Subject: New robot arm for our dealers

Dear design office,

We build industrial robots and sell them through system integrators, who install them for sanding, polishing and machine loading. We need a floor-mounted six-axis industrial robot arm with 16 kg payload and 2,013 mm reach to the wrist centre. We plan 1,000 a year.

The load's centre of mass can lie 120 mm in front of the mounting face and 100 mm off its axis. The arm must turn full circle with no blind sector. We ask for at least 150°/s on the three main axes and 380°/s on the three wrist axes, 115° of wrist bend each way, and ±0.05 mm repeatability. The wrist goes through machine doors, so keep it within 210 mm along its bend axis.

Total mass with tool must stay under 320 kg, for our dealers' cranes. The arm's foot must fit on a 500 mm square pedestal; only the cable connections may overhang, at the rear. Shops are wet and dusty, 5 to 45 °C, so we need IP65.

The tool face is ISO 9409-1-50-7-M6. Our cabinet supplies six 400 V drives and 24 V for the brakes, and reads positions over RS-485. Each arm ships with a 24 V force sensor and a flat, non-marking plate of at least 200 × 90 mm to hold work. A dealer's fitter must be able to change the motor cables without opening a gear.

Works cost should stay below €12,000 without the cabinet. We have CNC turning and milling, welding, painting and assembly in house. Suppliers nearby do injection moulding, forging, sheet metal, iron and light-alloy casting, gear cutting, extrusion, heat treatment, rubber goods and circuit boards.

Regards,
Head of product

The designer's answer:

**What the shoulder has to hold**

Reach comes first. I set the shoulder 160 mm forward of the turning axis and 520 mm up, the link at 980 mm, and the wrist centre 860 mm ahead of the elbow and 150 mm above it. That gives 160 + 980 + √(860² + 150²) = 2,013 mm.

The worst static case is the arm stretched out level. The load then sits 980 + 873 + √((153 + 120)² + 100²) = 2,144 mm from the shoulder, with the wrist turned to carry it furthest out, and puts 16 × 9.81 × 2.144 = 337 N m on it. I estimate 51 kg for the link at 0.5 m, 40 kg for the elbow group and forearm at 1.05 m, and 9 kg for the wrist at 1.85 m. They add 250, 412 and 163 N m. The total is about 1,162 N m, against 1,170 rated for a hollow cycloidal reducer of 250 mm. The next size up would cost more and weigh more, so I keep this one and watch mass beyond the elbow. One more kilogram at 1.4 m costs 14 N m, and I have about 8. The cables and their plugs, which I estimate at 1.4 kg and 0.9 m, need 12. The housings past the elbow are therefore cast in aluminium; only the elbow's stop bracket is iron.

The link itself is ductile iron. An aluminium link would ease the shoulder, but in the same section it would sag about 2.4 times as much (170 against 70 GPa). It is a closed box with 8 mm walls, 118 × 98 mm at its waist. The full 2,940 N m peak gives roughly 30 MPa there, so stiffness sets the section.

A1 and A2 use the same reducer and the same 3.4 kW motor, which helps the cost aim: 2,000 of each are bought a year. Pinions of 23 and 20 teeth on the 76-tooth centre gear give 121:1 and 140:1. At 4,500 rpm that allows 222 and 193°/s; I rate the axes at 200 and 175. The motor's continuous 12 N m becomes 1,676 N m at A2 before losses, so the reducer sets the limit.

**A full turn, with cables inside**

A cable loop outside the column would wrap round it over 370° of travel. With the motors offset by 99 and 96 mm, the middle of both reducers is free. A steel tube runs through each, lined with acetal to a 49 mm bore, and the cable bundle, 27 mm thick at A1 and 22 at A2, passes with its plugs on. Between clamps it has 740 mm to twist in at A1: 185° / 0.74 m = 250° a metre. I allow 690, a figure to be tested.

A fixed pin and stop can't give a full turn, because each has width. I let the column's 30 mm pin push a dog that travels 20° each way in a covered track. Pin and post touch 13° apart, so the stop comes at 180 − 13 + 20 = 187°, just past the ±185° range. Two polyurethane blocks wait at each end. I estimate 1,320 J from a full-speed crash, to be tested; the blocks are renewed afterwards.

The elbow needs far less: 183 N m from the load, 77 from the wrist and about 27 from the forearm group. A third hollow unit would be dead weight, so a 183 mm two-stage unit does it, with a 1.7 kW motor on the axis. The drive gives 530 N m rated and 1,450 peak. The cables leave the link on the elbow axis, loop to a guide on the forearm and end at the motors on and behind the elbow.

**A narrow wrist driven from behind the elbow**

I could put the A5 and A6 motors at the wrist. Each weighs 2 kg, and a metre further forward the pair adds 39 N m at the shoulder. The shafts this saves give back less than half of that, so the shoulder would be overloaded. All three 0.6 kW motors therefore sit in a row behind the elbow and also balance the forearm.

Three shafts run one inside another: a 32 mm tube for A4, a 20 mm tube for A5 and an 8 mm rod for A6. The outer two are belt driven, and the rod couples straight to the middle motor. The A5 tube turns at 430 / 6 × 80 = 5,733 rpm. Its longest span is 645 mm, which as a bare, simply supported tube whirls near 7,300 rpm, and near 6,200 with the rod's mass on it. A third bearing stiffens it, but the margin is to be tested. A steel shaft grows 0.4 mm less than the aluminium arm over 40 K, so each is located at one end only.

With the wrist bent, the load's lever is √(273² + 100²) = 291 mm, or 46 N m. Strain-wave units give 63 N m at A4 and 55 at A5. A6 sees 16 N m against 25. The motors' 1.3 N m would give 104, 104 and 65 N m, so again the reducers limit.

The tool side is a fork round the wrist's head. A5's reducer carries one cheek and a thin floating bearing the other. A6's drive crosses through the bearing side: mitre gears, a short belt, and mitre gears again. Shims set both small mitre pairs to 0.02 to 0.04 mm of backlash. At 0.04 on a 12.5 mm radius, two pairs give 22 arcmin, or 0.44 at the flange after 50:1.

**How it is made and put together**

At 1,000 a year, sand casting suits the large cored housings. It asks for 1.5° of draft, 3 mm to machine off, and openings for the cores. The link's core rests in four windows, which laser-cut covers close later. The inner shafts come from ground stock and the flat covers from sheet. Where a reducer's output centres a piece, any dowel sits in a slot and only sets the angle, because two close fits would fight. The forearm and the wrist body have a round dowel hole beside their pilots, so those holes must be placed closely.

A board in the rear connector box excites the six resolvers and reports over RS-485. Reducers, motors, bearings, belts and the force sensor are bought.

The column is built with both reducers and bolted to the base from below. The arm is completed on a bench, then link and arm go on. The tested cable set is fed through A1 and A2, and its split gland and clips are closed round it. It comes out the same way with every gear shut. The A4 and A5 belts are gauged through two ports, and oil has its own plugs.

**Against the brief**

- Payload: missed on paper, by about 4 N m: the shoulder has 8 in hand and the cables take 12. This is the tightest figure; the castings must be weighed. The stop bracket must be cast in aluminium too: in its present shape it would weigh 2.2 kg instead of 5.7, which gives back about 42 N m. But a crash puts 22 kN on a buffer 80 mm above its seat, or 1,760 N m, and cast aluminium yields at about two thirds of the iron's stress. How thick its post and plate must then be, and whether they still clear the link and the cables, has to be worked out. The sensor and plate, with their mounts, take about 2.2 kg of the 16.
- Reach: met, 2,013 mm.
- Full turn: met by the stop, ±185°; the jacketed bundle's twist at A1 is to be tested.
- Speeds: met by the motors; the slowest main axis does 175°/s against 150 and the slowest wrist axis 430°/s against 380. The A5 tube's whirling is to be tested.
- Wrist bend: met, ±130° where ±115° is asked.
- Wrist width: met, 188 mm over cheek and belt cover, of 210 allowed.
- Repeatability: missed for points approached from both sides, else to be tested. A1 has no gravity load to hold its teeth to one side. Flank play of 0.24 mm on the 76 mm centre gear radius, over 36.75:1, is 0.17 mm at full reach. Points approached from both sides would miss ±0.05 mm. A tighter pinion wouldn't cure it, as the reducer's own play, up to 1 arcmin in this type, can add 0.6 mm. The manual would have to tell integrators to approach exact points from one side, which is also how ISO 9283 measures repeatability. This stays open: would the buyer agree to that, or must A1 get a reducer and gears with less play?
- Mass: met. I rate it at 257 kg with tool; a tally of casting estimates comes to 282 kg. Both are under the 320 kg limit.
- Pedestal: met. The foot is 430 × 370 mm and the stop's collar about 440 mm across, on a 500 mm square; only the connector box overhangs.
- IP65: designed in for gears, wrist, motors and connector box, to be tested. Missed for the base and link, which hold cables and the A1 stop and are open and drained. The 400 V cores must get a watertight jacket all the way from the connector box to the motor plugs, as they also run in the open at the column and elbow; it makes the bundle thicker and stiffer to twist, so its fit in the bores, gland and clips has to be checked, plugs included. Sealing both castings round a moving bundle is dear: would the buyer accept IP65 without them?
- Temperature: shaft growth is taken up; oil and motors are to be tested.
- Tool face: met, with seven M6 threads and a 6 mm dowel hole on a 50 mm circle. Cabinet: the wiring suits it; the resolver board is to be tested.
- Plate: met, 240 × 104 mm in acetal; the least is 200 × 90. Force sensor: fitted, and runs on 24 V; its IP65 isn't shown, so its maker has to confirm it.
- Cable change: to be tested. No gear is opened, but the floor cover can't be reached with the arm bolted down, so the new set must be drawn through the foot on a cord.
- Cost: not costed, so the €12,000 limit isn't shown. Shared motors and reducers, sand castings and flat covers serve it, but bought units, castings, machining and assembly have to be priced and added up before release.

The thin sensor cable runs outside the arm and bends tightly near the ends of travel. I treat it as a wearing part, with a plug on the forearm to part it. Its tightest bend still has to be worked out against the cable's limit, and its life tested; if it falls short, the loop must be led wider.

**A full shoulder and wet cores**

The bracket and jackets aren't yet changed in the model that follows. Both hold up its release, as do the buyer's answers on IP65 and repeatability.

design.py (build123d, millimetres) builds the pieces and their assembly, and ends with product, the parts list, where each made piece names the folder of its shop programs. Its other words: bodies: what moves as one, the first standing still; joins: how the copies of a body hold; joints: a tree, each at 0 in the pose drawn; flexible: thin and springy; stops: copies that meet at the end of a range; couples: gears, screws, belts and cables; followers: pushed along until they touch; order: each copy with the way it comes from, and how far; show: about six seconds of the product at work; stands: false if it is held, hung or bolted down; mounted: what a wall, door or bench holds; pushed: stays until it is moved on; yearly: how many are made in a year; spec: the ratings, loads, sizes and flows of such a product; drives: what moves each axis; tools: tool points with their payload; harnesses: wires and cables with their ends, holds and runs, cut to length. Part 1 of 5:

FILE: design.py
"""Six-axis industrial arm: 16 kg, 2013 mm reach."""
import functools
import math
from bisect import bisect
from collections import namedtuple
from itertools import accumulate

from build123d import *


# The links' own frames have x forward, y to the left (the motors' side) and z up.
X, Y, Z = Vector(1, 0, 0), Vector(0, 1, 0), Vector(0, 0, 1)
UP, DOWN = (Align.CENTER, Align.CENTER, Align.MIN), (Align.CENTER, Align.CENTER, Align.MAX)
CENTRE = ((0, 0),)

# Machined features. Each lies on a plane whose normal points out of the metal.
Facing = namedtuple("Facing", "name plane d cored points", defaults=(0, CENTRE))
Spigot = namedtuple("Spigot", Facing._fields, defaults=(CENTRE,))
Milled = namedtuple("Milled", "name plane length width points", defaults=(CENTRE,))
Seat = namedtuple("Seat", "name plane d depth cored lead", defaults=(0, 0))
BackFace = namedtuple("BackFace", "name plane d depth bore")
Undercut = namedtuple("Undercut", "name plane radius arc d depth")
Slot = namedtuple("Slot", "name plane points length width depth")
DowelSlot = namedtuple("DowelSlot", Slot._fields)
Track = namedtuple("Track", "name plane radius arc width depth corner")
Notch = namedtuple("Notch", "name plane length")
Drilled = namedtuple("Drilled", "name plane points d depth")
Sunk = namedtuple("Sunk", "name plane points d depth")
Reamed = namedtuple("Reamed", "name plane points d depth")
Tapped = namedtuple("Tapped", "name plane points d depth pitch", defaults=(None,))


def polar(r, angle, about=(0, 0)):
    return about[0] + r * math.cos(math.radians(angle)), about[1] + r * math.sin(math.radians(angle))


def bolt_circle(d, count, start=None):
    return tuple(polar(d / 2, (180 / count if start is None else start) + 360 * k / count) for k in range(count))


def corners(length, width):
    return [(a * length / 2, b * width / 2) for a, b in ((1, 1), (-1, 1), (-1, -1), (1, -1))]


def radial(plane, r, angle, z):
    """The plane that faces outward at radius r round the normal of another."""
    return Plane(plane.location * Rot(0, 0, angle) * Pos(r, 0, z) * Rot(0, 90, 0))


# ---- Axes
SHOULDER_X, SHOULDER_Z = 160, 520
LINK_LENGTH, ELBOW_RISE, FOREARM_REACH, FLANGE_REACH = 980, 150, 860, 153
POSE = {"A1": 0, "A2": -90, "A3": 104, "A4": 90, "A5": -12, "A6": 18}
LIMITS = {"A1": (-185, 185), "A2": (-185, 65), "A3": (-138, 175), "A4": (-350, 350), "A5": (-130, 130), "A6": (-350, 350)}
SPEEDS = {"A1": 200, "A2": 175, "A3": 190, "A4": 430, "A5": 430, "A6": 630}
PAYLOAD = 16

# ---- Castings and fasteners
STOCK, DRAFT = 3, 1.5
SLOPE = math.tan(math.radians(DRAFT))
SKIM = 9  # a facing cut clears this height
BACK_FACE_WIDTH = 5
POST_D, POST_HEIGHT, TIE_HOLE = 12, 24, 3.5  # cast posts that the tool's cable is tied to
PITCH = {3: 0.5, 4: 0.7, 5: 0.8, 6: 1, 8: 1.25, 10: 1.5, 12: 1.75}
CLEAR = {3: 3.4, 4: 4.5, 5: 5.5, 6: 6.6, 8: 9, 10: 11, 12: 13.5, 20: 22}
HEAD = {3: (5.5, 2.5), 4: (7, 3), 5: (8.5, 4), 6: (10, 5), 8: (13, 6), 10: (16, 8), 12: (18, 10)}  # ISO 4762: head, key
WASHER = {4: (4.3, 9, 0.8), 5: (5.3, 10, 1), 6: (6.4, 12, 1.6)}  # ISO 7089
DOWEL_DEPTH = {5: 7, 6: 7, 8: 11}  # ISO 2338 m6 pins stand half in each piece; their few microns of oversize aren't drawn
SLIP = 0.04  # off the diameter of a pilot or a bonded seat
DOWEL_SLOT_PLAY = (2, 0.04)  # along and across the slot of a dowel that only clocks; its width is held within 0.02
LEAD = 0.5
GRIP, FLOAT = 0.01, 0.02  # a pressed bearing's seat is so much tight; a floating or bonded one's has so much play
WARM_GRIP = 0.02  # in the wrist hub's aluminium, which outgrows a ring of 32 by 0.015 over 40 K
PLUG, SMALL_PLUG, PORT_PLUG = (10, 1, 8), (6, 1, 6), (30, 1.5, 12)  # thread, pitch, length; the first is tapered, DIN 906

# ---- Mastering: the probe presses a cartridge's pin on to the next link, where it drops into a V notch at this pose
MASTERING = {"A1": 0, "A2": -90, "A3": 90, "A4": 0, "A5": 0, "A6": 0}
CARTRIDGE, SHORT_REACH, LONG_REACH = (6, 0.75, 6), 13, 36  # thread, pitch, length; from the seat to the notch's land
GAUGE_PIN_D, GAUGE_LIFT, NOTCH_DEPTH = 3, 1, 1
GAUGE_THICK, GAUGE_ARM, GAUGE_EDGE = 6, 25, 9  # the holder: its cartridge stands at the origin
GAUGE_HOLES = [(-GAUGE_ARM, 9), (-GAUGE_ARM, -9)]


def dowel_holes(plane, points, d):
    return Reamed("dowel", plane, points, d, DOWEL_DEPTH[d])


def dowel_slot(plane, at, d, depth=None):
    """It points at the plane's origin: a pilot or another dowel on that line centres the piece, and this one only clocks it."""
    along = Plane(plane.origin, plane.from_local_coords(at) - plane.origin, plane.z_dir)
    return DowelSlot("dowel slot", along, [(math.hypot(*at), 0)], *[d + play for play in DOWEL_SLOT_PLAY], depth or DOWEL_DEPTH[d])


def gauge_screws(plane):
    return Tapped("gauge holder screws", plane, GAUGE_HOLES, 4, 9.5)


def cartridge_thread(plane, depth):
    return Tapped("reference cartridge", plane, CENTRE, CARTRIDGE[0], depth, CARTRIDGE[1])


# ---- Reducers: z = 0 is the flange's seat, the output looks along +z
Reducer = namedtuple("Reducer", "flange thick pilot depth body out_d out_z screw holes out_screw out_holes out_thread bore ratio")
MAIN = Reducer(250, 22, 200, 30, 210, 176, 42, 10, bolt_circle(230, 16), 12, bolt_circle(145, 16), 22, 60, 36.75)
ELBOW = Reducer(183, 18, 145, 26, 150, 125, 41, 8, bolt_circle(167, 16), 10, bolt_circle(98, 12), 20, 24, 40)
ROLL = Reducer(115, 9, 90, 27.5, 90, 76, 21, 4, bolt_circle(102, 12), 4, bolt_circle(57, 12), 8, 36, 80)
BEND = Reducer(100, 32, 66, 3, 82, 66, 39, 4, bolt_circle(91, 10), 5, bolt_circle(54, 8), 10, 0, 80)
TWIST = Reducer(84, 12, 52, 4, 66, 58, 33, 4, bolt_circle(75, 8), 4, bolt_circle(44, 8), 9, 0, 50)
RUNNING_GAP, MAIN_DOWEL, ELBOW_DOWEL, ROLL_DOWEL = 0.3, [(56, 0)], [(30, 0)], [(28.5, 0)]
OIL_WAY_RADIUS, OIL_WAY = 74, 8  # through a main reducer's carrier, between two screws
INPUT_END, INPUT_D, INPUT_BORE, INPUT_HOLES = -33.5, 42, 29, bolt_circle(35.5, 6)  # the A4 wave generator

# ---- Gears and belts
# The pinions are hobbed, case-hardened and tumbled; their flanks aren't ground
MAIN_MODULE, CENTRE_TEETH, PINION_TEETH = 2, 76, {"A1": 23, "A2": 20}
CENTRE_GEAR_Z, CENTRE_GEAR_BORE = (-52, -36), 72
SUN_MODULE, SUN_TEETH, PLANET_TEETH, PLANET_Z = 1, 17, 53, (-30, -22)
PLANET_ANGLES, CRANK_D = (0, 120, 240), 20
PLANET_RADIUS = SUN_MODULE * (SUN_TEETH + PLANET_TEETH) / 2
BACKLASH = 0.06  # of the module
PINION_Z, PINION_HUB, PINION_RECESS = (-20, -44, -62), 32, (25, 9)  # from the motor's face: hub, teeth, end
SUN_Z, SUN_NECK = (-8, -39, -50, -62), 14  # sleeve, neck, teeth, end; the sleeve ends short of the motor's spigot
Mitre = namedtuple("Mitre", "module teeth face bore hub front back step pin_z backlash")
BIG_MITRE = Mitre(2, 20, 7, 20, 32, 25, 37, 23.5, 32.5, BACKLASH)
SMALL_MITRE = Mitre(1.25, 20, 5, 8, 18, 11, 25, 10.4, 20, 0.005)
CROSS_PIN, CROSS_PIN_WALL = 2.5, 0.5  # ISO 8752: shears at 17 N m in an 8 mm shaft; a wrist motor gives 3.8 at most
KEY, KEY_LENGTH, KEY_SEAT = 3, 10, 1.5  # DIN 6885 A; its seat is shallow for the tubes' thin walls
SET_SCREW, SET_SCREW_LENGTH = 4, 5
END_WASHER = (6.6, 24, 2)
Belt = namedtuple("Belt", "pitch width land back tooth groove teeth wheels")
MOTOR_BELT = Belt(5, 9, 0.57, 1.1, 2, 3.2, 56, (28, 28))  # HTD 280-5M-9
SIDE_BELT = Belt(3, 9, 0.38, 0.8, 1.15, 2, 81, (30, 30))  # HTD 243-3M-9
PULLEY_HUB, PULLEY_FLANGE, PULLEY_LENGTH, PULLEY_LEAD = 8, 1.2, 21, 1.5
SIDE_HUB_D, SIDE_PIN_Z = 18, 4.5
GROOVE_DEPTH = 1.1  # of a belt's tooth
PULLEY_MIDDLE = (PULLEY_HUB + PULLEY_LENGTH) / 2

# ---- Motors: z = 0 is the flange's face, the shaft points along -z. They come with brake, resolver and shaft seal
Motor = namedtuple("Motor", "square length flange pilot spigot screw hole holes shaft collar tip key socket")
BIG_MOTOR = Motor(110, 325, 12, 95, 6, 8, 9, bolt_circle(130, 4), 19, 20, 52, 6, 26)
ELBOW_MOTOR = BIG_MOTOR._replace(length=170, collar=5, tip=35)
WRIST_MOTOR = Motor(60, 136, 7, 50, 3, 4, 5.5, bolt_circle(70, 4), 14, 3, 30, 5, 16)  # the side motors slide on their screws to tension the belts
KEY_RISE = {6: 2.8, 5: 2.3, KEY: 1.7}  # keyway in the hub
MOTOR_ANGLE = {"A1": 118, "A2": 196}
MOTOR_PAD, MOTOR_PAD_RISE = 116, 97  # across; behind the reducer's seat
PINION_WAY = 58

# ---- Base
FOOT_LENGTH, FOOT_WIDTH, FOOT_HEIGHT, FOOT_RADIUS = 430, 370, 26, 36
ANCHORS, LEVELLERS = corners(FOOT_LENGTH - 2 * FOOT_RADIUS, FOOT_WIDTH - 2 * FOOT_RADIUS), corners(260, 330)
BASE_TOP, BASE_DECK, BASE_DECK_THICK = 242, 222, 22
BASE_SHELL = [(0, 10), (181, 10), (181, 24), (174, 33, 14), (149, 205, 60), (147.5, BASE_TOP + STOCK), (0, BASE_TOP + STOCK)]
WELL_FLOOR, WELL_CEILING, BASE_PILOT = BASE_DECK - 2, BASE_DECK - 19, 3  # the A1 reducer's case turns 7 above the cast floor, 2 above the pilot's faced rim
WELL_DRAINS = Drilled("drains of the well", Plane.XY.offset(WELL_FLOOR), bolt_circle(224, 6), 8, WELL_FLOOR - WELL_CEILING + 2)
BASE_WELL = [(0, BASE_DECK + BASE_PILOT + STOCK), (95, BASE_DECK + BASE_PILOT + STOCK), (97, WELL_FLOOR, 3), (128, WELL_FLOOR, 4), (129.5, BASE_TOP + 2 * STOCK), (0, BASE_TOP + 2 * STOCK)]
BASE_ROOM = [(0, -40), (161, -40), (166, -STOCK), (164, FOOT_HEIGHT, 40), (138, WELL_CEILING, 14), (100, WELL_CEILING, 8), (86, BASE_DECK - BASE_DECK_THICK - STOCK), (27, BASE_DECK - BASE_DECK_THICK - STOCK, 8), (27, BASE_DECK + 4), (25, BASE_TOP), (0, BASE_TOP)]
BASE_RIB, BASE_RIB_THICK = [(136, 10), (208, 10), (207, 34), (148, 180)], 16
BASE_FLOOR, BASE_SEAT = Plane((0, 0, 0), X, -Z), Plane.XY.offset(BASE_DECK)
BOX_FACE, BOX_PAD = Plane((-220, 0, 122), -Y, -X), (190, 200)
BOX_HOLES, BOX_WAY = corners(160, 116), (-45, 0)
# The stop of A1: the column's pin pushes a dog along a covered track, against two polyurethane blocks in each of its ends.
STOP_PIN_RADIUS, STOP_PIN_D, STOP_PIN_Z, STOP_PIN_SEAT = 148, 30, (-28, 12), 5.5
STOP_PIN_AT = (STOP_PIN_RADIUS, 0)
TRACK = Plane((0, 0, BASE_TOP), -X, Z)
TRACK_RADIUS, TRACK_WIDTH, TRACK_DEPTH, TRACK_CORNER, TRACK_WALL, TRACK_FLOOR = 167, 60, 52, 10.5, 20, 12  # the blocks fill half its section, and bulge into the rest
DOG_PLAY, DOG_CORNER, DOG_HEIGHT, DOG_POST_WIDTH = 0.4, 8, 73, 21
DOG_ARC, DOG_POST_ARC, DOG_TRAVEL = 16, 3, 20  # degrees to each side
TRACK_BUFFER, TRACK_BUFFER_ARC = 40, 30  # square bar; the degrees that one block takes up
TRACK_ARC = DOG_ARC + DOG_TRAVEL + 2 * TRACK_BUFFER_ARC + 0.1
COLLAR_RADIUS, COLLAR_ARC, COLLAR_SOLE = TRACK_RADIUS + TRACK_WIDTH / 2 + TRACK_WALL, 105, TRACK.offset(-TRACK_DEPTH - TRACK_FLOOR)
TRACK_COVER_THICK, TRACK_COVER_BORE, POST_WAY_RADIUS, POST_WAY_ARC = 8, 260, 160, 60
TRACK_HOLES, TRACK_DOWELS = [[polar(COLLAR_RADIUS - TRACK_WALL / 2, a) for a in angles] for angles in (range(-99, 100, 18), (-90, 90))]
A1_GAUGE_RADIUS = 165
TOOL_SOCKET, TOOL_SOCKET_WAY, BASE_EARTH = Plane((0, -158, 120), X, -Y), 18, Plane((0, -168, 50), X, -Y)  # the socket comes off outward, and the plug behind it through its hole
SOCKET_FLANGE, SOCKET_FLANGE_THICK, SOCKET_HOLES, TOOL_SOCKET_REAR = 27, 3, corners(20, 20), 14
BASE_DRAIN = Plane((148.7, 0, (WELL_FLOOR + WELL_CEILING) / 2), Y, X)  # the A1 oil leaves through the reducer's carrier and the deck
FLOOR_D, FLOOR_RECESS, FLOOR_HOLES, FLOOR_DRAINS = 359, 10, bolt_circle(345, 6, 0), bolt_circle(310, 6)  # a cover in the sole shuts the harness's room
BASE_FEATURES = [
    Milled("sole", BASE_FLOOR, FOOT_LENGTH + 40, FOOT_WIDTH + 10),
    Seat("recess of the floor cover", BASE_FLOOR, FLOOR_D + 1, FLOOR_RECESS, 326),
    Tapped("floor cover screws", BASE_FLOOR.offset(-FLOOR_RECESS), FLOOR_HOLES, 6, 8.5),
    Slot("water drain", Plane((0, FOOT_WIDTH / 2 - 10, 0), Y, -Z), CENTRE, 60, 16, 5),
    Facing("screw seats under the deck", BASE_FLOOR.offset(BASE_DECK_THICK - BASE_DECK), 190, 54),
    Facing("rim", TRACK, 2 * COLLAR_RADIUS + 2, 244),
    Facing("pilot's rim", BASE_SEAT.offset(BASE_PILOT), MAIN.body, 50),
    Seat("A1 output pilot", BASE_SEAT.offset(BASE_PILOT), MAIN.out_d, BASE_PILOT, 54, LEAD),
    Sunk("oil way", BASE_SEAT, [(OIL_WAY_RADIUS, 0)], OIL_WAY + 1, BASE_DECK - BASE_DRAIN.origin.Z + 5),
    *[Sunk("spot face", plane.offset(8), CENTRE, d, 8) for plane, d in ((TOOL_SOCKET, 38), (BASE_EARTH, 26))],
    Drilled("tool socket", TOOL_SOCKET, CENTRE, TOOL_SOCKET_WAY, 12),
    Tapped("tool socket's screws", TOOL_SOCKET, SOCKET_HOLES, 3, 12),
    Tapped("earth bolt", BASE_EARTH, CENTRE, 6, 12),
    Drilled("A1 output screws", BASE_SEAT, MAIN.out_holes, CLEAR[12], BASE_DECK_THICK),
    dowel_slot(BASE_SEAT, MAIN_DOWEL[0], 8),
    Track("track of the stop dog", TRACK, TRACK_RADIUS, TRACK_ARC, TRACK_WIDTH, TRACK_DEPTH, TRACK_CORNER),
    Drilled("drains of the track", TRACK.offset(-TRACK_DEPTH), [polar(190, a) for a in (-66, 66)], 10, TRACK_FLOOR),
    Tapped("track cover screws", TRACK, TRACK_HOLES, 8, 19), dowel_holes(TRACK, TRACK_DOWELS, 6),
    Drilled("M20 anchors", BASE_FLOOR, ANCHORS, CLEAR[20], FOOT_HEIGHT),
    Tapped("levelling screws", BASE_FLOOR, LEVELLERS, 10, FOOT_HEIGHT + 3),
    Reamed("locating pins", BASE_FLOOR, [(195, 0), (-190, 108)], 12, 16),
    Milled("pad of the connector box", BOX_FACE, BOX_PAD[0] + 10, 170),
    Seat("harness way", BOX_FACE.shift_origin(BOX_FACE.from_local_coords(BOX_WAY)), 64, 30),
    Tapped("box screws", BOX_FACE, BOX_HOLES, 6, 13),
]

# ---- Connector box, lid and resolver board
BOX_LENGTH, BOX_WIDTH, BOX_DEPTH, BOX_WALL, BOX_FLOOR, BOX_RADIUS = 236, 156, 135, 5, 14, 16
LID_LENGTH, LID_WIDTH, LID_THICK, LID_RADIUS, BOX_RIM = 270, 186, 4, 16, 12
LID_HOLES = [(x, y) for x in (-128, 128) for y in (-70, 0, 70)] + [(x, y) for x in (-45, 45) for y in (-87, 87)]
GASKET_THICK, GASKET_SET = 2, 1.7
MOTOR_SOCKET_AT, MOTOR_SOCKET_CUT, MOTOR_SOCKET_HOLES = (-45, 0), (36, 108), corners(32, 130)  # heavy-duty size 24B
DATA_SOCKET_AT, DATA_SOCKET_CUT = (80, -50), 20  # M23 flange socket
BOARD_AT, BOARD_LENGTH, BOARD_WIDTH, BOARD_THICK, STANDOFF = (58, 0), 96, 132, 1.6, 12
BOARD_HOLES = [(x, y) for x in (-43, 43) for y in (-61, 0, 61)]
EARTH_AT, LID_EARTH_AT = (-98, 0), (-98, -30)
GLAND_WAY, GLAND_SQUARE, GLAND_THICK, GLAND_HEIGHT, GLAND_HOLES = 40, 58, 12, 26, corners(46, 46)  # the way passes the cable set's plugs and contacts
LOCK_WASHER = {5: (5.3, 10, 0.6), 6: (6.4, 11, 0.7)}  # DIN 6798 A: its teeth bite through paint
BOX_BACK, BOX_MOUTH = Plane((0, 0, 0), X, -Z), Plane.XY.offset(BOX_DEPTH)
BOX_FEATURES = [
    Milled("lid face", BOX_MOUTH, LID_LENGTH + 10, LID_WIDTH + 10),
    Tapped("lid screws", BOX_MOUTH, LID_HOLES, 5, BOX_RIM + 2),
    Milled("back", BOX_BACK, BOX_LENGTH + 10, BOX_WIDTH + 10),
    Drilled("box screws", BOX_BACK, BOX_HOLES, CLEAR[6], BOX_FLOOR),
    Seat("harness way", BOX_BACK.shift_origin((*BOX_WAY, 0)), GLAND_WAY, BOX_FLOOR + 1, 0, 1),
]
BOX_BLIND_THREADS = [
    Tapped("standoffs", Plane.XY.offset(BOX_FLOOR), [(BOARD_AT[0] + x, y) for x, y in BOARD_HOLES], 3, 7.5),
    Tapped("earth screw", Plane.XY.offset(BOX_FLOOR), [EARTH_AT], 5, 9),
    Tapped("gland screws", Plane((*BOX_WAY, BOX_FLOOR), X, Z), GLAND_HOLES, 4, 9.5),
]
LID_FEATURES = [
    Tapped("motor socket", Plane((*MOTOR_SOCKET_AT, LID_THICK), X, Z), MOTOR_SOCKET_HOLES, 4, LID_THICK + 2),
    Tapped("data socket", Plane((*DATA_SOCKET_AT, LID_THICK), X, Z), SOCKET_HOLES, 3, LID_THICK + 2),
    Tapped("earth screw", Plane.XY.offset(LID_THICK), [LID_EARTH_AT], 5, LID_THICK + 2),
]

# ---- Column: a drum on A1 and a ring on A2, each round one gear chamber
LINK_FACE = 115  # both reducers' outputs lie this far right of the arm's middle
RING_RADIUS, RING_FACE, DRUM_HEIGHT = 148, 6, 78
A1_SEAT = Plane((0, 0, BASE_DECK + MAIN.out_z), X, -Z)
A2_SEAT = Plane((SHOULDER_X, MAIN.out_z - LINK_FACE, SHOULDER_Z), X, -Y)
RING_DEPTH = LINK_FACE - MAIN.out_z
PINION_RADIUS = {axis: MAIN_MODULE * (CENTRE_TEETH + teeth) / 2 for axis, teeth in PINION_TEETH.items()}
A1_MOTOR_FACE = Plane((*polar(PINION_RADIUS["A1"], MOTOR_ANGLE["A1"]), A1_SEAT.origin.Z + MOTOR_PAD_RISE), X, Z)
A2_MOTOR_FACE = Plane(A2_SEAT.from_local_coords((*polar(PINION_RADIUS["A2"], MOTOR_ANGLE["A2"]), -MOTOR_PAD_RISE)), X, Y)
RING_FRONT = Plane((SHOULDER_X, RING_FACE, SHOULDER_Z), X, Y)
CHAMBER_DEPTH, HARNESS_WAY = 60, 66
GEAR_CHAMBER = [(0, 10), (97, 10), (97, -33, 3), (134, -33, 8), (134, -CHAMBER_DEPTH, 8), (HARNESS_WAY / 2, -CHAMBER_DEPTH), (HARNESS_WAY / 2, -110), (0, -110)]
STOP_RADIUS, STOP_LUG_ANGLE, STOP_LUG_D, STOP_LUG_END = 160, 19, 38, A2_SEAT.origin.Y - SHORT_REACH
# A block on the column carries two buffers, which the link's lugs meet end on
BUFFER_D, BUFFER_LENGTH, BUFFER_FLOOR, BUFFER_RISE, STOP_BLOCK_HEIGHT, OVERRUN = 40, 40, 7, 28, 47, 2
SHOULDER_BUFFERS = [Plane(A2_SEAT.location * Rot(0, 0, side * (STOP_LUG_ANGLE + OVERRUN) - limit) * Pos(STOP_RADIUS, side * (STOP_LUG_D / 2 + BUFFER_LENGTH), BUFFER_RISE) * Rot(side * (90 - DRAFT), 0, 0))
                    for limit, side in zip(LIMITS["A2"], (1, -1))]
PEDESTAL, PEDESTAL_DEPTH = [(-102, -195, 20), (-36, -228, 20), (98, -72, 20), (0, -40, 20), (*polar(STOP_RADIUS, 216), 21)], 64  # round A2
A1_GAUGE = Plane((-A1_GAUGE_RADIUS, 0, BASE_TOP + TRACK_COVER_THICK + LONG_REACH), X, Z)
A2_GAUGE = Plane(A2_SEAT.location * Rot(0, 0, -MASTERING["A2"] - STOP_LUG_ANGLE) * Pos(X=STOP_RADIUS))
TUBE_D, TUBE_BORE, TUBE_END, TUBE_COLLAR = 60, 54, -72, (68, 4)
TUBE_SEAL = (TUBE_D, 80, 8)
DOME_RADIUS, DOME_HEIGHT, DOME_WALL, DOME_EDGE, DOME_ROUND = 136, 64, 4, -31, 46
DOME_HOLES = [polar(112, a) for a in (-80, 0, 62)]
DOME_FOOT, DOME_NOTCH = 10, (108, 36, 34)  # notch: below the axis, wide, high
COLUMN_CLIP, COLUMN_POSTS = (-82, 140), [Plane((-70, 0, 379), (1, 0.5, 0), Z)]
COLUMN_FEATURES = [
    *[feature for axis, seat, face, over in (("A1", A1_SEAT, A1_MOTOR_FACE, 4), ("A2", A2_SEAT, A2_MOTOR_FACE, -2)) for feature in (
        Facing(f"{axis} reducer face", seat, 2 * RING_RADIUS + over, 190),
        Seat(f"{axis} reducer seat", seat, MAIN.pilot, 34, MAIN.pilot - 2 * STOCK, 1),
        Seat(f"{axis} seal seat", seat.offset(-CHAMBER_DEPTH), TUBE_SEAL[1], TUBE_SEAL[2], HARNESS_WAY, LEAD),
        Tapped(f"{axis} reducer screws", seat, MAIN.holes, 10, 21),
        Milled(f"{axis} motor pad", face, MOTOR_PAD + 8, MOTOR_PAD + 8),
        Seat(f"{axis} motor pilot", face, BIG_MOTOR.pilot, BIG_MOTOR.spigot + 1, 0, 1),
        Seat(f"{axis} pinion way", face.offset(-BIG_MOTOR.spigot - 1), PINION_WAY, 33),
        Tapped(f"{axis} motor screws", face, BIG_MOTOR.holes, 8, 16))],
    gauge_screws(A2_GAUGE),
    Sunk("cartridge seat", A1_GAUGE.offset(STOCK), CENTRE, 16, STOCK),
    Facing("stop boss", A1_SEAT, 2 * STOP_PIN_D + 4, 0, [STOP_PIN_AT]),
    Seat("stop pin seat", Plane(A1_SEAT.location * Pos(*STOP_PIN_AT)), STOP_PIN_D, -STOP_PIN_Z[0]),
    Tapped("stop pin screw", A1_SEAT.offset(STOP_PIN_Z[0]), [STOP_PIN_AT], 6, 13),
    Tapped("cover screws", RING_FRONT, DOME_HOLES, 5, 12),
    Tapped("clip screw", RING_FRONT, [COLUMN_CLIP], 6, 10),
]
COLUMN_PLUGS = [radial(A1_SEAT, RING_RADIUS, 90, -53), radial(A1_SEAT, RING_RADIUS, 170, -39),  # A1: fill and level; A2: fill and drain
                radial(A2_SEAT, RING_RADIUS - 0.7, 75, -46), Plane(RING_FRONT.location * Pos(20, 122))]

# ---- Link arm: x runs from A2 to A3. Rows: x, outer and inner y, half width
LINK_ROWS = [(-122, -232, -120, 122), (25, -232, -120, 119), (100, -231, -120, 101), (160, -228, -117, 91), (215, -222, -110, 84), (330, -205, -94, 72),
             (445, -189, -84, 64), (560, -186, -88, 59), (675, -194, -110, 60), (790, -201, -119, 66), (880, -203, -120, 73), (960, -203, -120, 85), (1066, -203, -120, 86)]
LINK_FULL, LINK_WALL, HUB_THICK = 3.5, 8, 22  # wall and hubs
LINK_ENDS = (122, 86)
LINK_FLATS = 235  # across two clamping flats on the shoulder hub
Window = namedtuple("Window", "plane d bore holes")
SHOULDER_WINDOW = Window(Plane((0, -235, 0), X, -Y), 198, 172, bolt_circle(185, 8))
ELBOW_WINDOW = Window(Plane((LINK_LENGTH, -206, 0), X, -Y), 146, 120, bolt_circle(133, 6))
HAND_WINDOWS = [Window(Plane((x, y, 0), X, -Y), 86, 60, bolt_circle(73, 4)) for x, y in ((330, -214), (720, -202))]
LINK_WINDOWS, WINDOW_RIM, COVER_THICK = [SHOULDER_WINDOW, ELBOW_WINDOW, *HAND_WINDOWS], 20, 3
LINK_HUBS = [(Plane((0, -LINK_FACE, 0), X, Y), MAIN, TUBE_BORE), (Plane((LINK_LENGTH, -LINK_FACE, 0), X, Y), ELBOW, 0)]
HUB_PILOT = 3
LINK_POSTS = [Plane((490, -158, 71), (1, -1.2, 0), Z), Plane((150, -190, 103), X, Z)]
LINK_CLIPS = [Plane((330, -115, 16), X, -Y), Plane((720, -135, 16), X, -Y)]
LINK_EARTH, LINK_DRAIN = Plane((LINK_LENGTH, -LINK_FACE - HUB_THICK - 2, 0), X, -Y), Plane((LINK_ROWS[0][0], -176, 0), Y, -X)
STOP_LUGS = [Plane((x, STOP_LUG_END, z), (x, 0, z), Y) for x, z in (polar(STOP_RADIUS, -STOP_LUG_ANGLE), polar(STOP_RADIUS, STOP_LUG_ANGLE))]
LUG_POCKET_D, LUG_POCKET_DEPTH, LUG_POCKET_EDGE = STOP_LUG_D - 2 * LINK_WALL, 48, 3  # the core hollows the lugs from inside, to the link's own wall as cast
A3_GAUGE_RADIUS, NOTCH_BOSS_D = 130, 44
A3_NOTCH = Plane((LINK_LENGTH - A3_GAUGE_RADIUS, ELBOW.out_z - LINK_FACE - LONG_REACH, 0), X, Y)
LINK_FEATURES = [
    *[Facing("land", plane, NOTCH_BOSS_D + 6) for plane in (*STOP_LUGS, A3_NOTCH)],
    Notch("A2 notch", STOP_LUGS[0], STOP_LUG_D + 2), Notch("A3 notch", A3_NOTCH, NOTCH_BOSS_D + 2),
    Tapped("earth screw", LINK_EARTH, CENTRE, 5, 10),
    *[feature for plane, unit, bore in LINK_HUBS for feature in (
        Facing("hub's rim", plane.offset(HUB_PILOT), unit.out_d + 18, bore),
        Seat("output pilot", plane.offset(HUB_PILOT), unit.out_d, HUB_PILOT, bore, LEAD),
        dowel_slot(plane, (MAIN_DOWEL if unit is MAIN else ELBOW_DOWEL)[0], 8),
        Drilled("output screws", plane, unit.out_holes, CLEAR[unit.out_screw], HUB_THICK + 2),
        Sunk("screw seats", Plane(plane.offset(-HUB_THICK - 2).origin, X, -Y), unit.out_holes, HEAD[unit.out_screw][0] + 2, 2))],
    *[feature for w in LINK_WINDOWS for feature in (Facing("cover face", w.plane, w.d + 4, w.bore), Tapped("cover screws", w.plane, w.holes, 5, 9))],
    *[Tapped("clip screw", plane, CENTRE, 6, 10) for plane in LINK_CLIPS],
]

# ---- Arm housing: x runs along A4 from above A3. Rows: x, half height, half width, fullness
ARM_REAR, ARM_FRONT, ARM_WALL = -54, 285, 7
ARM_ROWS = [(-64, 47, 108, 4.5), (-10, 49, 108, 4.2), (40, 52, 99, 3.5), (120, 59, 79, 2.6), (220, 63, 65, 2.1), (294, 66, 66, 2)]
BELT_ROOM, BULKHEAD, ARM_FLANGE, SHAFT_WAY = (200, 62), (-14, -2), 24, 38
ARM_BACK, ARM_NOSE = Plane((ARM_REAR, 0, 0), Y, -X), Plane((ARM_FRONT, 0, 0), Y, X)
ELBOW_DEPTH, ELBOW_RADIUS, ELBOW_FACE = LINK_FACE - ELBOW.out_z, 95, 5
A3_SEAT, A3_MOTOR_FACE = Plane((0, -ELBOW_DEPTH, -ELBOW_RISE), X, -Y), Plane((0, 8, -ELBOW_RISE), Z, Y)
ELBOW_CHAMBER = [(0, 10), (69.5, 10), (69.5, -66, 10), (22, -66), (22, -95), (0, -95)]
ELBOW_NECK, ELBOW_NECK_DEPTH = [(-40, 45, 24), (72, 48, 24), (100, 118, 24), (-24, 122, 22)], 60  # round A3
HOLDER_HOLES, HOLDER_BOSS = [polar(118, 28), polar(118, -8), (205, 130), (262, 160)], 32
A3_GAUGE = Plane(A3_SEAT.location * Rot(0, 0, 180 + MASTERING["A3"]) * Pos(X=A3_GAUGE_RADIUS))
ELBOW_FRONT, ARM_CLIPS = Plane((0, ELBOW_FACE, -ELBOW_RISE), X, Y), [(84, -50), (-28, -88)]
CABLE_PLATE, CABLE_PLATE_THICK = [(-58, -97, 4), (172, -80, 6), (172, -52, 12), (104, 24, 12), (60, 24, 4), (60, -60, 10), (-58, -60, 4)], 3
CABLE_PLATE_HOLES, FORK_PAD = [*ARM_CLIPS, (80, 0)], (222, -70)  # the pad under the housing: x and z of its face
FORK_CLIP = Plane(Pos(FORK_PAD[0], 0, FORK_PAD[1]) * Rot(180 - DRAFT, 0, 0) * Pos(Y=10))
ARM_POSTS = [Plane((27, 0, 74), X, Z), Plane((177, 0, 78), X, Z)]
MOTOR_FLANGE_HOLES = [(x, y) for y in (38, -38) for x in (-66, 66, -22, 22)]
FOREARM_HOLES, FOREARM_PILOT = bolt_circle(64, 8), (100, 4)
FOREARM_DOWEL, MOTOR_FLANGE_DOWELS = [(36, 0)], [(0, 40), (0, -40)]
SHAFT_BEARING, BEARING_FACE, BEARING_CLAMPS = (30, 42, 7), ARM_BACK.offset(ARM_REAR - BULKHEAD[0]), bolt_circle(63, 2, 0)
BELT_PORTS = [Plane((-34, side * 44, 47), X, Z) for side in (1, -1)]  # to guide each belt on to its motor's pulley and to gauge its tension
SEAM_PAD, SEAM_PAD_WIDTH = [(ARM_FRONT + x, z, 4) for x, z in ((30, 58), (18, 66), (-18, 66), (-30, 58))], 24  # on top, across the forearm's joint
ARM_FEATURES = [
    Facing("A3 reducer face", A3_SEAT, 2 * ELBOW_RADIUS, 136),
    Facing("holder bosses", A3_SEAT, 60, 0, HOLDER_HOLES),
    Facing("gauge boss", A3_GAUGE, 60, 0, [(-GAUGE_ARM, 0)]), gauge_screws(A3_GAUGE),
    Seat("A3 reducer seat", A3_SEAT, ELBOW.pilot, ELBOW.depth + 1, ELBOW.pilot - 2 * STOCK, 1),
    Tapped("A3 reducer screws", A3_SEAT, ELBOW.holes, 8, 20),
    Tapped("holder screws", A3_SEAT, HOLDER_HOLES, 12, 28),
    Milled("A3 motor pad", Plane(A3_MOTOR_FACE.origin, X, Y), MOTOR_PAD + 8, MOTOR_PAD + 8),
    Seat("A3 motor pilot", A3_MOTOR_FACE, ELBOW_MOTOR.pilot, ELBOW_MOTOR.spigot + 1, 44, 1),
    Tapped("A3 motor screws", A3_MOTOR_FACE, ELBOW_MOTOR.holes, 8, 16),
    Tapped("clip screws", ELBOW_FRONT, CABLE_PLATE_HOLES, 6, 15),
    Milled("rear face", ARM_BACK, 226, 104),
    Facing("bearing's face", BEARING_FACE, SHAFT_BEARING[1] + 4, 0, [*CENTRE, *BEARING_CLAMPS]),
    Seat("shaft bearing seat", BEARING_FACE, SHAFT_BEARING[1] - GRIP, SHAFT_BEARING[2], SHAFT_WAY, LEAD),
    Tapped("bearing clamps", BEARING_FACE, BEARING_CLAMPS, 6, BULKHEAD[1] - BULKHEAD[0] + 2),
    Tapped("motor flange screws", ARM_BACK, MOTOR_FLANGE_HOLES, 5, 14),
    Facing("front face", ARM_NOSE, 150, SHAFT_WAY),
    Seat("forearm pilot", ARM_NOSE, *FOREARM_PILOT, SHAFT_WAY, LEAD),
    Tapped("forearm screws", ARM_NOSE.offset(-FOREARM_PILOT[1]), FOREARM_HOLES, 8, ARM_FLANGE),
    dowel_holes(ARM_NOSE.offset(-FOREARM_PILOT[1]), FOREARM_DOWEL, 6), dowel_holes(ARM_BACK, MOTOR_FLANGE_DOWELS, 5),
]
ARM_PLUGS = [radial(A3_SEAT, ELBOW_RADIUS - 0.7, a, -46) for a in (180, 305)]

# ---- Stop bracket under the arm, round A3: its solid post carries a buffer for each of the link's flanks
HOLDER_THICK, HOLDER_SEAT, HOLDER_SEAT_D, STOP_POST_HEIGHT, ELBOW_BUFFER_RISE, ELBOW_OVERRUN = 22, 15, 22, 102, 80, 1
HOLDER_PLATE = [(103, -50, 19), (196, 40, 12), (252, 36, 26), (272, 92, 6), (345, 103, 10), (345, 158, 10), (264, 185, 19), (196, 147, 19), (83, 63, 19)]  # behind the arm
ELBOW_STRIKES = ((235, 63), (325, 60))  # where the link meets each buffer: from A3, and its half width there
ELBOW_BUFFERS = [Plane(Rot(0, 0, limit + side * ELBOW_OVERRUN - 180) * Pos(radius, side * (half + BUFFER_LENGTH), ELBOW_BUFFER_RISE) * Rot(side * (90 - DRAFT), 0, 0))
                 for limit, side, (radius, half) in zip(LIMITS["A3"][::-1], (1, -1), ELBOW_STRIKES)]
HOLDER_BACK, HOLDER_FRONT = Plane((0, 0, 0), X, -Z), Plane.XY.offset(HOLDER_THICK)
HOLDER_FEATURES = [
    Milled("back", HOLDER_BACK, 280, 250, [(215, -72)]),
    Drilled("screws", HOLDER_BACK, [(x, -y) for x, y in HOLDER_HOLES], CLEAR[12], HOLDER_THICK),
    Sunk("screw seats", HOLDER_FRONT, HOLDER_HOLES, HOLDER_SEAT_D, HOLDER_THICK - HOLDER_SEAT),
]
GROMMET_HOLE, GROMMET_BORE = 46, 36

# ---- Motor flange and guard behind the elbow
MOTOR_FLANGE_THICK, MOTOR_SPACING, LANTERN, LANTERN_SQUARE, LANTERN_BORE, BELT_TAKE_UP = 8, 70, 51, 64, 43, 2
SIDE_MOTOR_FACES = [Plane((x, 0, MOTOR_FLANGE_THICK), X, Z) for x in (-MOTOR_SPACING, MOTOR_SPACING)]  # A4, A5
TUBE_BEARING, TAIL_SEAT, TAIL_CORED = (20, 32, 7), 10, 26  # the A5 tube's rear bearing floats in the flange
LANTERN_FACE, FLANGE_BACK = Plane.XY.offset(LANTERN), Plane((0, 0, 0), X, -Z)
MOTOR_FLANGE_FEATURES = [
    Milled("joint face", FLANGE_BACK, 226, 104),
    Drilled("flange screws", FLANGE_BACK, MOTOR_FLANGE_HOLES, CLEAR[5], MOTOR_FLANGE_THICK + STOCK),
    dowel_holes(FLANGE_BACK, MOTOR_FLANGE_DOWELS[:1], 5), dowel_slot(FLANGE_BACK, MOTOR_FLANGE_DOWELS[1], 5),
    Seat("tube bearing seat", FLANGE_BACK, TUBE_BEARING[1] + FLOAT, TAIL_SEAT + 4, TAIL_CORED, LEAD),
    Facing("A6 motor face", LANTERN_FACE, 94, LANTERN_BORE),
    Seat("A6 motor pilot", LANTERN_FACE, WRIST_MOTOR.pilot, WRIST_MOTOR.spigot + 1, LANTERN_BORE, LEAD),
    Tapped("A6 motor screws", LANTERN_FACE, WRIST_MOTOR.holes, WRIST_MOTOR.screw, 9),
    Milled("side motor faces", Plane.XY.offset(MOTOR_FLANGE_THICK), 78, 104, [(-75, 0), (75, 0)]),
    Sunk("screw seats", Plane.XY.offset(MOTOR_FLANGE_THICK + STOCK), [p for p in MOTOR_FLANGE_HOLES if abs(p[0]) < LANTERN_SQUARE / 2], 9, STOCK),
    *[feature for face in SIDE_MOTOR_FACES for feature in (
        Seat("pulley way", face, WRIST_MOTOR.pilot + BELT_TAKE_UP, MOTOR_FLANGE_THICK + 1),
        Tapped("side motor screws", Plane((face.origin.X, 0, 0), X, -Z), WRIST_MOTOR.holes, WRIST_MOTOR.screw, MOTOR_FLANGE_THICK + 2))],
]
GUARD_THICK, GUARD_LENGTH, GUARD_WIDTH, GUARD_DROP, GUARD_TOP, GUARD_GAP, GUARD_BEND = 4, 156, 200, 62, 32, (112, 72), 4

# ---- Forearm, in the arm housing's frame: (radius, x)
A4_X, FOREARM_FLANGE, FOREARM_WAY = 695, 16, 46
FOREARM_SKIN = [(65.5, ARM_FRONT - 12), (65, ARM_FRONT + 4), (57, 415), (49.5, 550), (46, 605), (47, 632), (52.5, 660), (57.5, 684), (58, A4_X + 8)]
FOREARM_ROOM = [(0, 270), (20, 270), (20, ARM_FRONT + FOREARM_FLANGE + 2), (57, ARM_FRONT + FOREARM_FLANGE + 2, 8), (39.5, 605), (39.5, 640), (42, 660), (42, 706), (0, 706)]
A4_SEAT, FOREARM_BACK = Plane((A4_X, 0, 0), Y, X), Plane((ARM_FRONT - FOREARM_PILOT[1], 0, 0), Y, -X)
A4_GAUGE = Plane((A4_X + ROLL.thick + 3.5, -ROLL.flange / 2 - SHORT_REACH + GAUGE_THICK, 0), X, -Y)
FOREARM_FEATURES = [
    Facing("gauge pad", A4_GAUGE, 50, 0, [(-GAUGE_ARM, 0)]), gauge_screws(A4_GAUGE),
    Facing("pilot's end", FOREARM_BACK, 150, 36),
    Spigot("joint face and pilot", FOREARM_BACK.offset(-FOREARM_PILOT[1]), 150, FOREARM_PILOT[0] - SLIP),
    Seat("shaft way", FOREARM_BACK, FOREARM_WAY, FOREARM_PILOT[1] + FOREARM_FLANGE + 3, 40),
    Drilled("forearm screws", FOREARM_BACK, FOREARM_HOLES, CLEAR[8], FOREARM_PILOT[1] + FOREARM_FLANGE + 2),
    dowel_holes(FOREARM_BACK, FOREARM_DOWEL, 6),
    BackFace("screw seats", FOREARM_BACK, 79, FOREARM_PILOT[1] + FOREARM_FLANGE, FOREARM_WAY),
    Facing("A4 reducer face", A4_SEAT, 124, 80),
    Seat("A4 reducer seat", A4_SEAT, ROLL.pilot, ROLL.depth + 1, ROLL.pilot - 2 * STOCK, LEAD),
    Tapped("A4 reducer screws", A4_SEAT, ROLL.holes, 4, 9),
]
FOREARM_POSTS = [Plane((392, -68, 14), (1, 0, -0.3), -Y)]
# A horn carries the harness guide, which leads the harness across the link's plane beyond the stop, and back toward A3
HORN, HORN_SIZE, HORN_LENGTH = Plane((388, -30, -30), X, -Y), (24, 20), 82
GUIDE_SEAT = Plane(HORN.location * Pos(Y=HORN_SIZE[1] / 2) * Rot(0, 0, -90) * Rot(0, DRAFT - 90, 0) * Pos(X=HORN_LENGTH + 12))
GUIDE, GUIDE_THICK = [(-54, -12, 6), (44, -12, 20), (130, -125, 10), (149, -110, 10), (56, 12, 40), (-54, 12, 6)], 8
GUIDE_HOLES, GUIDE_CLIPS = [(-44, 0), (-22, 0)], [(0, 0), (132, -108)]
FOREARM_PLUG, FOREARM_SEAM = Plane((440, 55.4, 0), X, Y), (54.9, 452)  # the seam: radius, x

# ---- Nested shafts, in the arm housing's frame
A4_TUBE, A5_TUBE, A6_ROD = (32, 25), (20, 15), 8
A4_TUBE_X, A5_TUBE_X, A6_ROD_X = (-39, 606), (-62, FOREARM_REACH - BIG_MITRE.front), (-74, FOREARM_REACH - SMALL_MITRE.front)
A4_PULLEY_X, A5_PULLEY_X = A4_TUBE_X[0] + PULLEY_LENGTH, A4_TUBE_X[0] - 1 - PULLEY_LENGTH  # the pulleys' origins
NESTED_BEARING, SMALL_BEARING, SWING_BEARING, NEEDLE_BEARING = (20, 27, 4), (8, 16, 5), (50, 65, 7), (8, 12, 12)
GEAR_SPACER = 3  # between the A5 tube's front bearing and its gear: room for the lip of the bearing's nut
HUB_SEAL, CROSS_SEAL, ROD_SEAL = (20, 30, 5), (8, 14, 4), (8, 12, 3)
# Each shaft is located at one end and floats at the other, as the aluminium arm grows 0.4 more over 40 K.
# The A5 tube has three bearings and would whirl at 7800 rpm, the A6 rod at 10000; they turn at 5733 and 5250.
NESTED_BEARING_X, TUBE_BEARING_X = 585, FOREARM_REACH - BIG_MITRE.back - GEAR_SPACER - TUBE_BEARING[2]
STEADY_X, ROD_SEAL_X, STEADY_LENGTH, STEADY_BOND = (222, 522), 808, 15, 0.1
DRIVE_FLANGE_THICK, DRIVE_FLANGE_NECK, DRIVE_FLANGE_BORE, DRIVE_SOCKET, END_FLOAT = 5, 28, 23, 17, 2
COUPLING_D, COUPLING_NOSE, COUPLING_LENGTH, COUPLING_SOCKET, COUPLING_PIN_Z = 24, 18, 33, 22, 5.5
COUPLING_X = A5_TUBE_X[0] - 1
A5_TUBE_D, A6_ROD_D, ROD_CHAMFER = A5_TUBE[0] - FLOAT, A6_ROD - FLOAT, 0.4  # the shafting is bought ground to f7
SNAP_RING, SNAP_GROOVE = (19.2, 22.7, 1.2), 1.3  # SW 20: groove, outside, thick; the groove's width
SNAP_RING_X = (TUBE_BEARING_X - SNAP_GROOVE, A5_PULLEY_X + PULLEY_LENGTH)

# ---- Wrist: origin at the wrist centre, x along A4, z along A5 toward the belt
HUB_X, HUB_FACE = A4_X + ROLL.out_z - FOREARM_REACH, -134
HUB_SNOUT, HUB_REGISTER, WRIST_FLANGE = 40, 74, 8
WRIST_CIRCLE, WRIST_ROWS, WRIST_STEP, SEAT_CUTTER, SEAT_STOCK = 94, (90, 270), 18, 40, 2  # two rows of four screws: a driver passes above and below the head
WRIST_HOLES, WRIST_DOWEL = [polar(WRIST_CIRCLE / 2, a + (k - 1.5) * WRIST_STEP) for a in WRIST_ROWS for k in range(4)], [(44, 0)]

NECK_ROWS = [(-142, 54, 54, 2), (-128, 53, 53, 2), (-110, 48, 46.5, 2), (-95, 45, 41, 2), (-70, 40, 34, 2.1), (-45, 36, 31, 2.3), (-10, 32, 28, 2.3)]
HEAD_TOP, HEAD_BOTTOM = 36, -37
HEAD_SKIN = [(0, -46), (50, -46), (50, -18, 30), (44, 6, 60), (43, 46), (0, 46)]
NECK_ROOM, HEAD_ROOM, HEAD_ROOF = 51, 54, 26
A5_SEAT, TRUNNION_SEAT, NECK_BACK = Plane((0, 0, HEAD_BOTTOM), X, -Z), Plane.XY.offset(HEAD_TOP), Plane((HUB_FACE, 0, 0), Y, -X)
QUILL_D, QUILL_FLANGE_D, QUILL_HOLES = 30, 48, bolt_circle(40, 4)
SHIM_THICK, SHIM_BORE = 0.5, 30.5  # under trunnion and quill; made up from graded leaves, 0.2 to 0.8 in all, until each small mitre pair has 0.02 to 0.04 of backlash
NECK_BUFFERS, NECK_BUFFER = [Plane((-93, side * 31.5, 0), Z, Y * side) for side in (1, -1)], (40, 30, 12)  # a pad in a groove of each flank, where the swing housing's nose comes down
WRIST_FEATURES = [
    *[Slot("buffer seat", plane.offset(16), CENTRE, 104, NECK_BUFFER[1] + 3, 16) for plane in NECK_BUFFERS],
    Facing("joint face", NECK_BACK, 116, NECK_ROOM),
    Seat("hub register", NECK_BACK, HUB_REGISTER, 4, NECK_ROOM, LEAD),
    Seat("room for the hub's screws", NECK_BACK.offset(-4), HUB_REGISTER - 8, 4, NECK_ROOM),
    *[Undercut("screw seats", Plane(NECK_BACK.location * Rot(0, 0, a)), (WRIST_CIRCLE - WASHER[5][1] + SEAT_CUTTER) / 2 - 1, 1.5 * WRIST_STEP, SEAT_CUTTER, WRIST_FLANGE) for a in WRIST_ROWS],
    Drilled("wrist screws", NECK_BACK, WRIST_HOLES, CLEAR[5], WRIST_FLANGE),
    dowel_holes(NECK_BACK, WRIST_DOWEL, 5),
    Facing("A5 reducer face", A5_SEAT, 106, HEAD_ROOM),
    Seat("A5 reducer seat", A5_SEAT, BEND.pilot, BEND.depth + 1, HEAD_ROOM, LEAD),
    Tapped("A5 reducer screws", A5_SEAT, BEND.holes, 4, 9.5),
    Seat("trunnion seat", A5_SEAT.offset(HEAD_BOTTOM - HEAD_ROOF), QUILL_D, HEAD_TOP - HEAD_ROOF + 1),
    Facing("trunnion face", TRUNNION_SEAT, 92),
    Tapped("trunnion screws", TRUNNION_SEAT, QUILL_HOLES, 4, 11.5),
]
WRIST_PLUGS = [radial(Plane.XY, 43.7, a, 12) for a in (0, -75)]  # to fill and to drain the mitre gears' oil bath

# ---- Swing housing: a fork round the wrist's head
CROSS_X = (SIDE_BELT.teeth - SIDE_BELT.wheels[0]) * SIDE_BELT.pitch / 2 - 0.2  # the shortest belt goes on; the idler takes up the rest
BELT_ARM, BELT_ARM_Z, BELT_COVER_HEIGHT, BELT_COVER_WALL = [(0, 0, 44), (CROSS_X, 0, 36)], (40, 55), 35, 4
BELT_COVER_HOLES = [(x, side * y) for x, y in ((-29, 24), (24, 32.5), (98, 20)) for side in (1, -1)]
BELT_GASKET_THICK, BELT_GASKET_SET = 1, 0.8
BELT_GASKET_WAY = [(-28, -29, 26), (CROSS_X + 25, -25, 24.5), (CROSS_X + 25, 25, 24.5), (52, 26, 2), (52, 32, 2), (34, 32, 2), (34, 27, 2), (-28, 29, 26)]
IDLER, SLIDE_WIDTH, SLIDE_HEIGHT, SLIDE_TRAVEL = (5, 18, 10), 12, 12.5, 8
SLIDE_X, SLIDE_Y = 43, -3  # the slide's screw stands off the middle, clear of the span that the idler pushes in
IDLER_Y = SIDE_BELT.wheels[0] * SIDE_BELT.pitch / (2 * math.pi) + SIDE_BELT.back + IDLER[1] / 2 - SLIDE_Y  # from that screw
BRIDGE_ROWS = [(-92, 34, 70, 28), (-82, 42, 88, 34), (-72, 52, 99, 35), (-45, 55, 104, 29), (-20, 55, 103, 22), (20, 55, 103, 22), (46, 52, 104, 28)]  # z, rear and front x, half width
CHEEK_ROWS, CHEEK_Z, CHEEK_RADIUS = [(-50, 50), (10, 49), (40, 42), (76, 38)], (-97, -78), 50
BARREL = [(0, 78), (22, 78), (30, 84), (42, 94, 6), (42, 114), (0, 114)]
SWING_BEARING_Z, QUILL_TOP = 47, 58
FORK_SEAL, FORK_SEAL_Z = (50, 58, 4), SWING_BEARING_Z - 1  # flush with the floor of the bearing's seat; its lip looks outward and keeps water from the belt
CHEEK_FACE, CAP_D, CAP_THICK, CAP_SPIGOT, CHEEK_RECESS = HEAD_BOTTOM - BEND.out_z, 70, 4, 42, 10
BELT_FACE, CHEEK_OUTSIDE, A6_SEAT = Plane.XY.offset(BELT_ARM_Z[1]), Plane((0, 0, CHEEK_Z[0]), X, -Z), Plane((106, 0, 0), Y, X)
QUILL_FACE = Plane((CROSS_X, 0, BELT_ARM_Z[1]), X, Z)
A5_GAUGE = Plane((BEND.flange / 2 + LONG_REACH, 0, -57), Y, X)
SWING_FEATURES = [
    Milled("belt cover face", BELT_FACE, 166, 96, [(34, 0)]),
    Seat("fork seal seat", BELT_FACE, FORK_SEAL[1], 16),
    Seat("swing bearing seat", BELT_FACE, SWING_BEARING[1] + FLOAT, BELT_ARM_Z[1] - FORK_SEAL_Z, FORK_SEAL[1], LEAD),  # the reducer alone locates the fork
    Seat("quill seat", QUILL_FACE, QUILL_D, 50, 0, LEAD),
    Tapped("quill screws", QUILL_FACE, QUILL_HOLES, 4, 9),
    Tapped("screw of the idler slide", BELT_FACE, [(SLIDE_X, SLIDE_Y)], 5, 9.5),
    Tapped("cover screws", BELT_FACE, BELT_COVER_HOLES, 4, 8.5),
    Seat("cap recess", CHEEK_OUTSIDE.offset(1), CAP_D, CHEEK_RECESS + 1),
    Seat("cap seat", CHEEK_OUTSIDE.offset(-CHEEK_RECESS), CAP_SPIGOT, 15, 0, LEAD),
    Drilled("A5 output screws", CHEEK_OUTSIDE.offset(-CHEEK_RECESS), BEND.out_holes, CLEAR[5], 15),
    BackFace("A5 output face", CHEEK_OUTSIDE, 71, CHEEK_FACE - CHEEK_Z[0], CAP_SPIGOT),
    Facing("A6 reducer face", A6_SEAT, 88),
    Seat("A6 reducer seat", A6_SEAT, TWIST.pilot, TWIST.depth + 0.5, 0, LEAD),
    Seat("mitre gear way", A6_SEAT.offset(-TWIST.depth - 0.5), 32, 20),
    Tapped("A6 reducer screws", A6_SEAT, TWIST.holes, 4, 9.5),
    Sunk("cartridge well", A5_GAUGE.offset(26), CENTRE, 16, 26),
]
SWING_PLUGS = [radial(A6_SEAT, 41.7, a, -8) for a in (180, 225)]  # to fill and to drain
CROSS_BEARING = (8, 22, 7)  # 608: the belt, set to 56 N a span, puts 194 N on the upper one, which lasts 50,000 h at a third of full speed
CROSS_SHAFT_Z = (SMALL_MITRE.front, QUILL_TOP + 1 + PULLEY_LENGTH)

# ---- Tool flange, ISO 9409-1-50-7-M6: z = 0 is its face
FLANGE_D, FLANGE_RECESS, FLANGE_THICK, FLANGE_SPIGOT, FLANGE_SINK = 63, (31.5, 6), 14, 24, 8
FLANGE_HOLES = bolt_circle(50, 8, 0)
FLANGE_NOTCH = Notch("A6 notch", radial(Plane.XY, FLANGE_D / 2, 180, -FLANGE_THICK / 2), FLANGE_THICK + 2)  # a V gauge lines it up with the reducer's
FLANGE_FEATURES = [
    FLANGE_NOTCH,
    dowel_holes(Plane.XY, FLANGE_HOLES[:1], 6),
    Tapped("tool threads", Plane.XY, FLANGE_HOLES[1:], 6, FLANGE_THICK + 2),
    Drilled("output screws", Plane.XY, TWIST.out_holes, CLEAR[4], FLANGE_THICK),
    Sunk("output screw heads", Plane.XY, TWIST.out_holes, 7.5, FLANGE_SINK),
]

# ---- Tool: adapter, force sensor, carrier plate and pad, each standing on its z = 0
ADAPTER_D, ADAPTER_LENGTH, SENSOR_D, SENSOR_LENGTH = 63, 28, 62, 30
SENSOR_HOLES, SENSOR_THREADS = bolt_circle(46, 4, 0), bolt_circle(46, 4)
CARRIER, PAD, PAD_HOLES = (220, 80, 20), (240, 104, 20), corners(180, 50)
PAD_SINK = 12
ADAPTER_FEATURES = [
    Drilled("flange screws", Plane.XY.offset(ADAPTER_LENGTH), FLANGE_HOLES[1::2], CLEAR[6], ADAPTER_LENGTH),
    Sunk("flange screw heads", Plane.XY.offset(ADAPTER_LENGTH), FLANGE_HOLES[1::2], 10.5, 8),
    Tapped("sensor screws", Plane.XY.offset(ADAPTER_LENGTH), SENSOR_HOLES, 5, 12),
    dowel_slot(Plane((0, 0, 0), X, -Z), FLANGE_HOLES[0], 6),
]
CARRIER_FEATURES = [
    Drilled("sensor screws", Plane.XY.offset(CARRIER[2]), SENSOR_THREADS, CLEAR[5], CARRIER[2]),
    Sunk("sensor screw heads", Plane.XY.offset(CARRIER[2]), SENSOR_THREADS, 10, 8),
    Tapped("pad screws", Plane.XY.offset(CARRIER[2]), PAD_HOLES, 6, CARRIER[2] + 2),
]
PAD_FEATURES = [Drilled("pad screws", Plane.XY.offset(PAD[2]), PAD_HOLES, CLEAR[6], PAD[2]), Sunk("pad screw heads", Plane.XY.offset(PAD[2]), PAD_HOLES, 13, PAD_SINK)]

# ---- Harness clamps
BUNDLES, CLIP_WIDTH, CLIP_BAND, CLIP_TAB = {"Lower clip": 27, "Upper clip": 22, "Arm clip": 19}, 15, 2.5, 2


# ---- Sketches and solids that several pieces use

def outline(points, plane=Plane.XZ):
    """A closed sketch through the points; a third number rounds that corner."""
    with BuildSketch(plane) as sketch:
        with BuildLine():
            Polyline(*[p[:2] for p in points], close=True)
        make_face()
        for x, y, radius in (p for p in points if len(p) == 3):
            fillet(sketch.vertices().sort_by_distance((x, y, 0))[0], radius)
    return sketch.sketch


def turned(profile, plane=Plane.XY):
    """The profile (radius, height) revolved about the plane's normal."""
    with BuildPart() as part:
        revolve(outline(profile), Axis.Z)
    return plane * part.part


def sleeve(bore, d, z0, z1, lead=0):
    """The profile of a plain ring, its outer edges broken."""
    outer = [(d / 2 - lead, z0), (d / 2, z0 + lead), (d / 2, z1 - lead), (d / 2 - lead, z1)] if lead else [(d / 2, z0), (d / 2, z1)]
    return [(bore / 2, z0), *outer, (bore / 2, z1)]


def wrap(circles):
    """A band round circles (x, y, radius), given anticlockwise: each circle with the angles at which the band meets and leaves it."""
    ways = [math.degrees(math.atan2(b[1] - a[1], b[0] - a[0]) - math.acos((a[2] - b[2]) / math.dist(a[:2], b[:2]))) for a, b in zip(circles, [*circles[1:], circles[0]])]
    return [(circle, ways[k - 1], ways[k]) for k, circle in enumerate(circles)]


def hull(circles, plane=Plane.XY):
    """A sketch of arcs and tangents round the circles."""
    with BuildSketch(plane) as sketch:
        with BuildLine():
            for (a, meets, leaves), b in zip(wrap(circles), [*circles[1:], circles[0]]):
                CenterArc(a[:2], a[2], meets, (leaves - meets) % 360)
                Line(polar(a[2], leaves, a), polar(b[2], leaves, b))
        make_face()
    return sketch.sketch


def curved_slot(radius, arc, width, plane=Plane.XY):
    with BuildSketch(plane) as sketch:
        SlotArc(Edge.make_circle(radius, start_angle=-arc, end_angle=arc), width)
    return sketch.sketch


def sector(inner, outer, arc, corner=0, plane=Plane.XY):
    """A part of a ring, so many degrees to each side of x, its corners rounded."""
    with BuildSketch(plane) as sketch:
        with BuildLine():
            for radius, side in ((inner, 1), (outer, -1)):
                CenterArc((0, 0), radius, -arc, 2 * arc)
                Line(polar(inner, side * arc), polar(outer, side * arc))
        make_face()
        if corner:
            fillet(sketch.vertices(), corner)
    return sketch.sketch


def oblong(length, width, radius):
    return [(x, y, radius) for x, y in corners(length - 2 * radius, width - 2 * radius)]


def pad(circles, plane, height, edge=0, draft=DRAFT):
    """A drafted pad that rises from the plane, its top edge rounded."""
    with BuildPart() as part:
        extrude(hull(circles), height, taper=draft)
        if edge:
            fillet(part.faces().sort_by(Axis.Z)[-1].edges(), edge)
    return plane * part.part


def boss(plane, d, depth, edge=0):
    """A drafted round boss whose top lies on the plane."""
    return turned([(0, 0), (d / 2, 0, edge) if edge else (d / 2, 0), (d / 2 + depth * SLOPE, -depth), (0, -depth)], plane)


def blend(part, radius):
    """Adds a part to the casting that is being built, with a fillet where they meet."""
    add(part)
    fillet(edges(Select.NEW), radius)


def parted_pad(circles, width, edge=0):
    """A pad that lies across the parting y = 0, round circles (x, z, radius)."""
    half = pad(circles, Plane.XZ, width / 2, edge)
    return half + mirror(half, Plane.XZ, mode=Mode.PRIVATE)
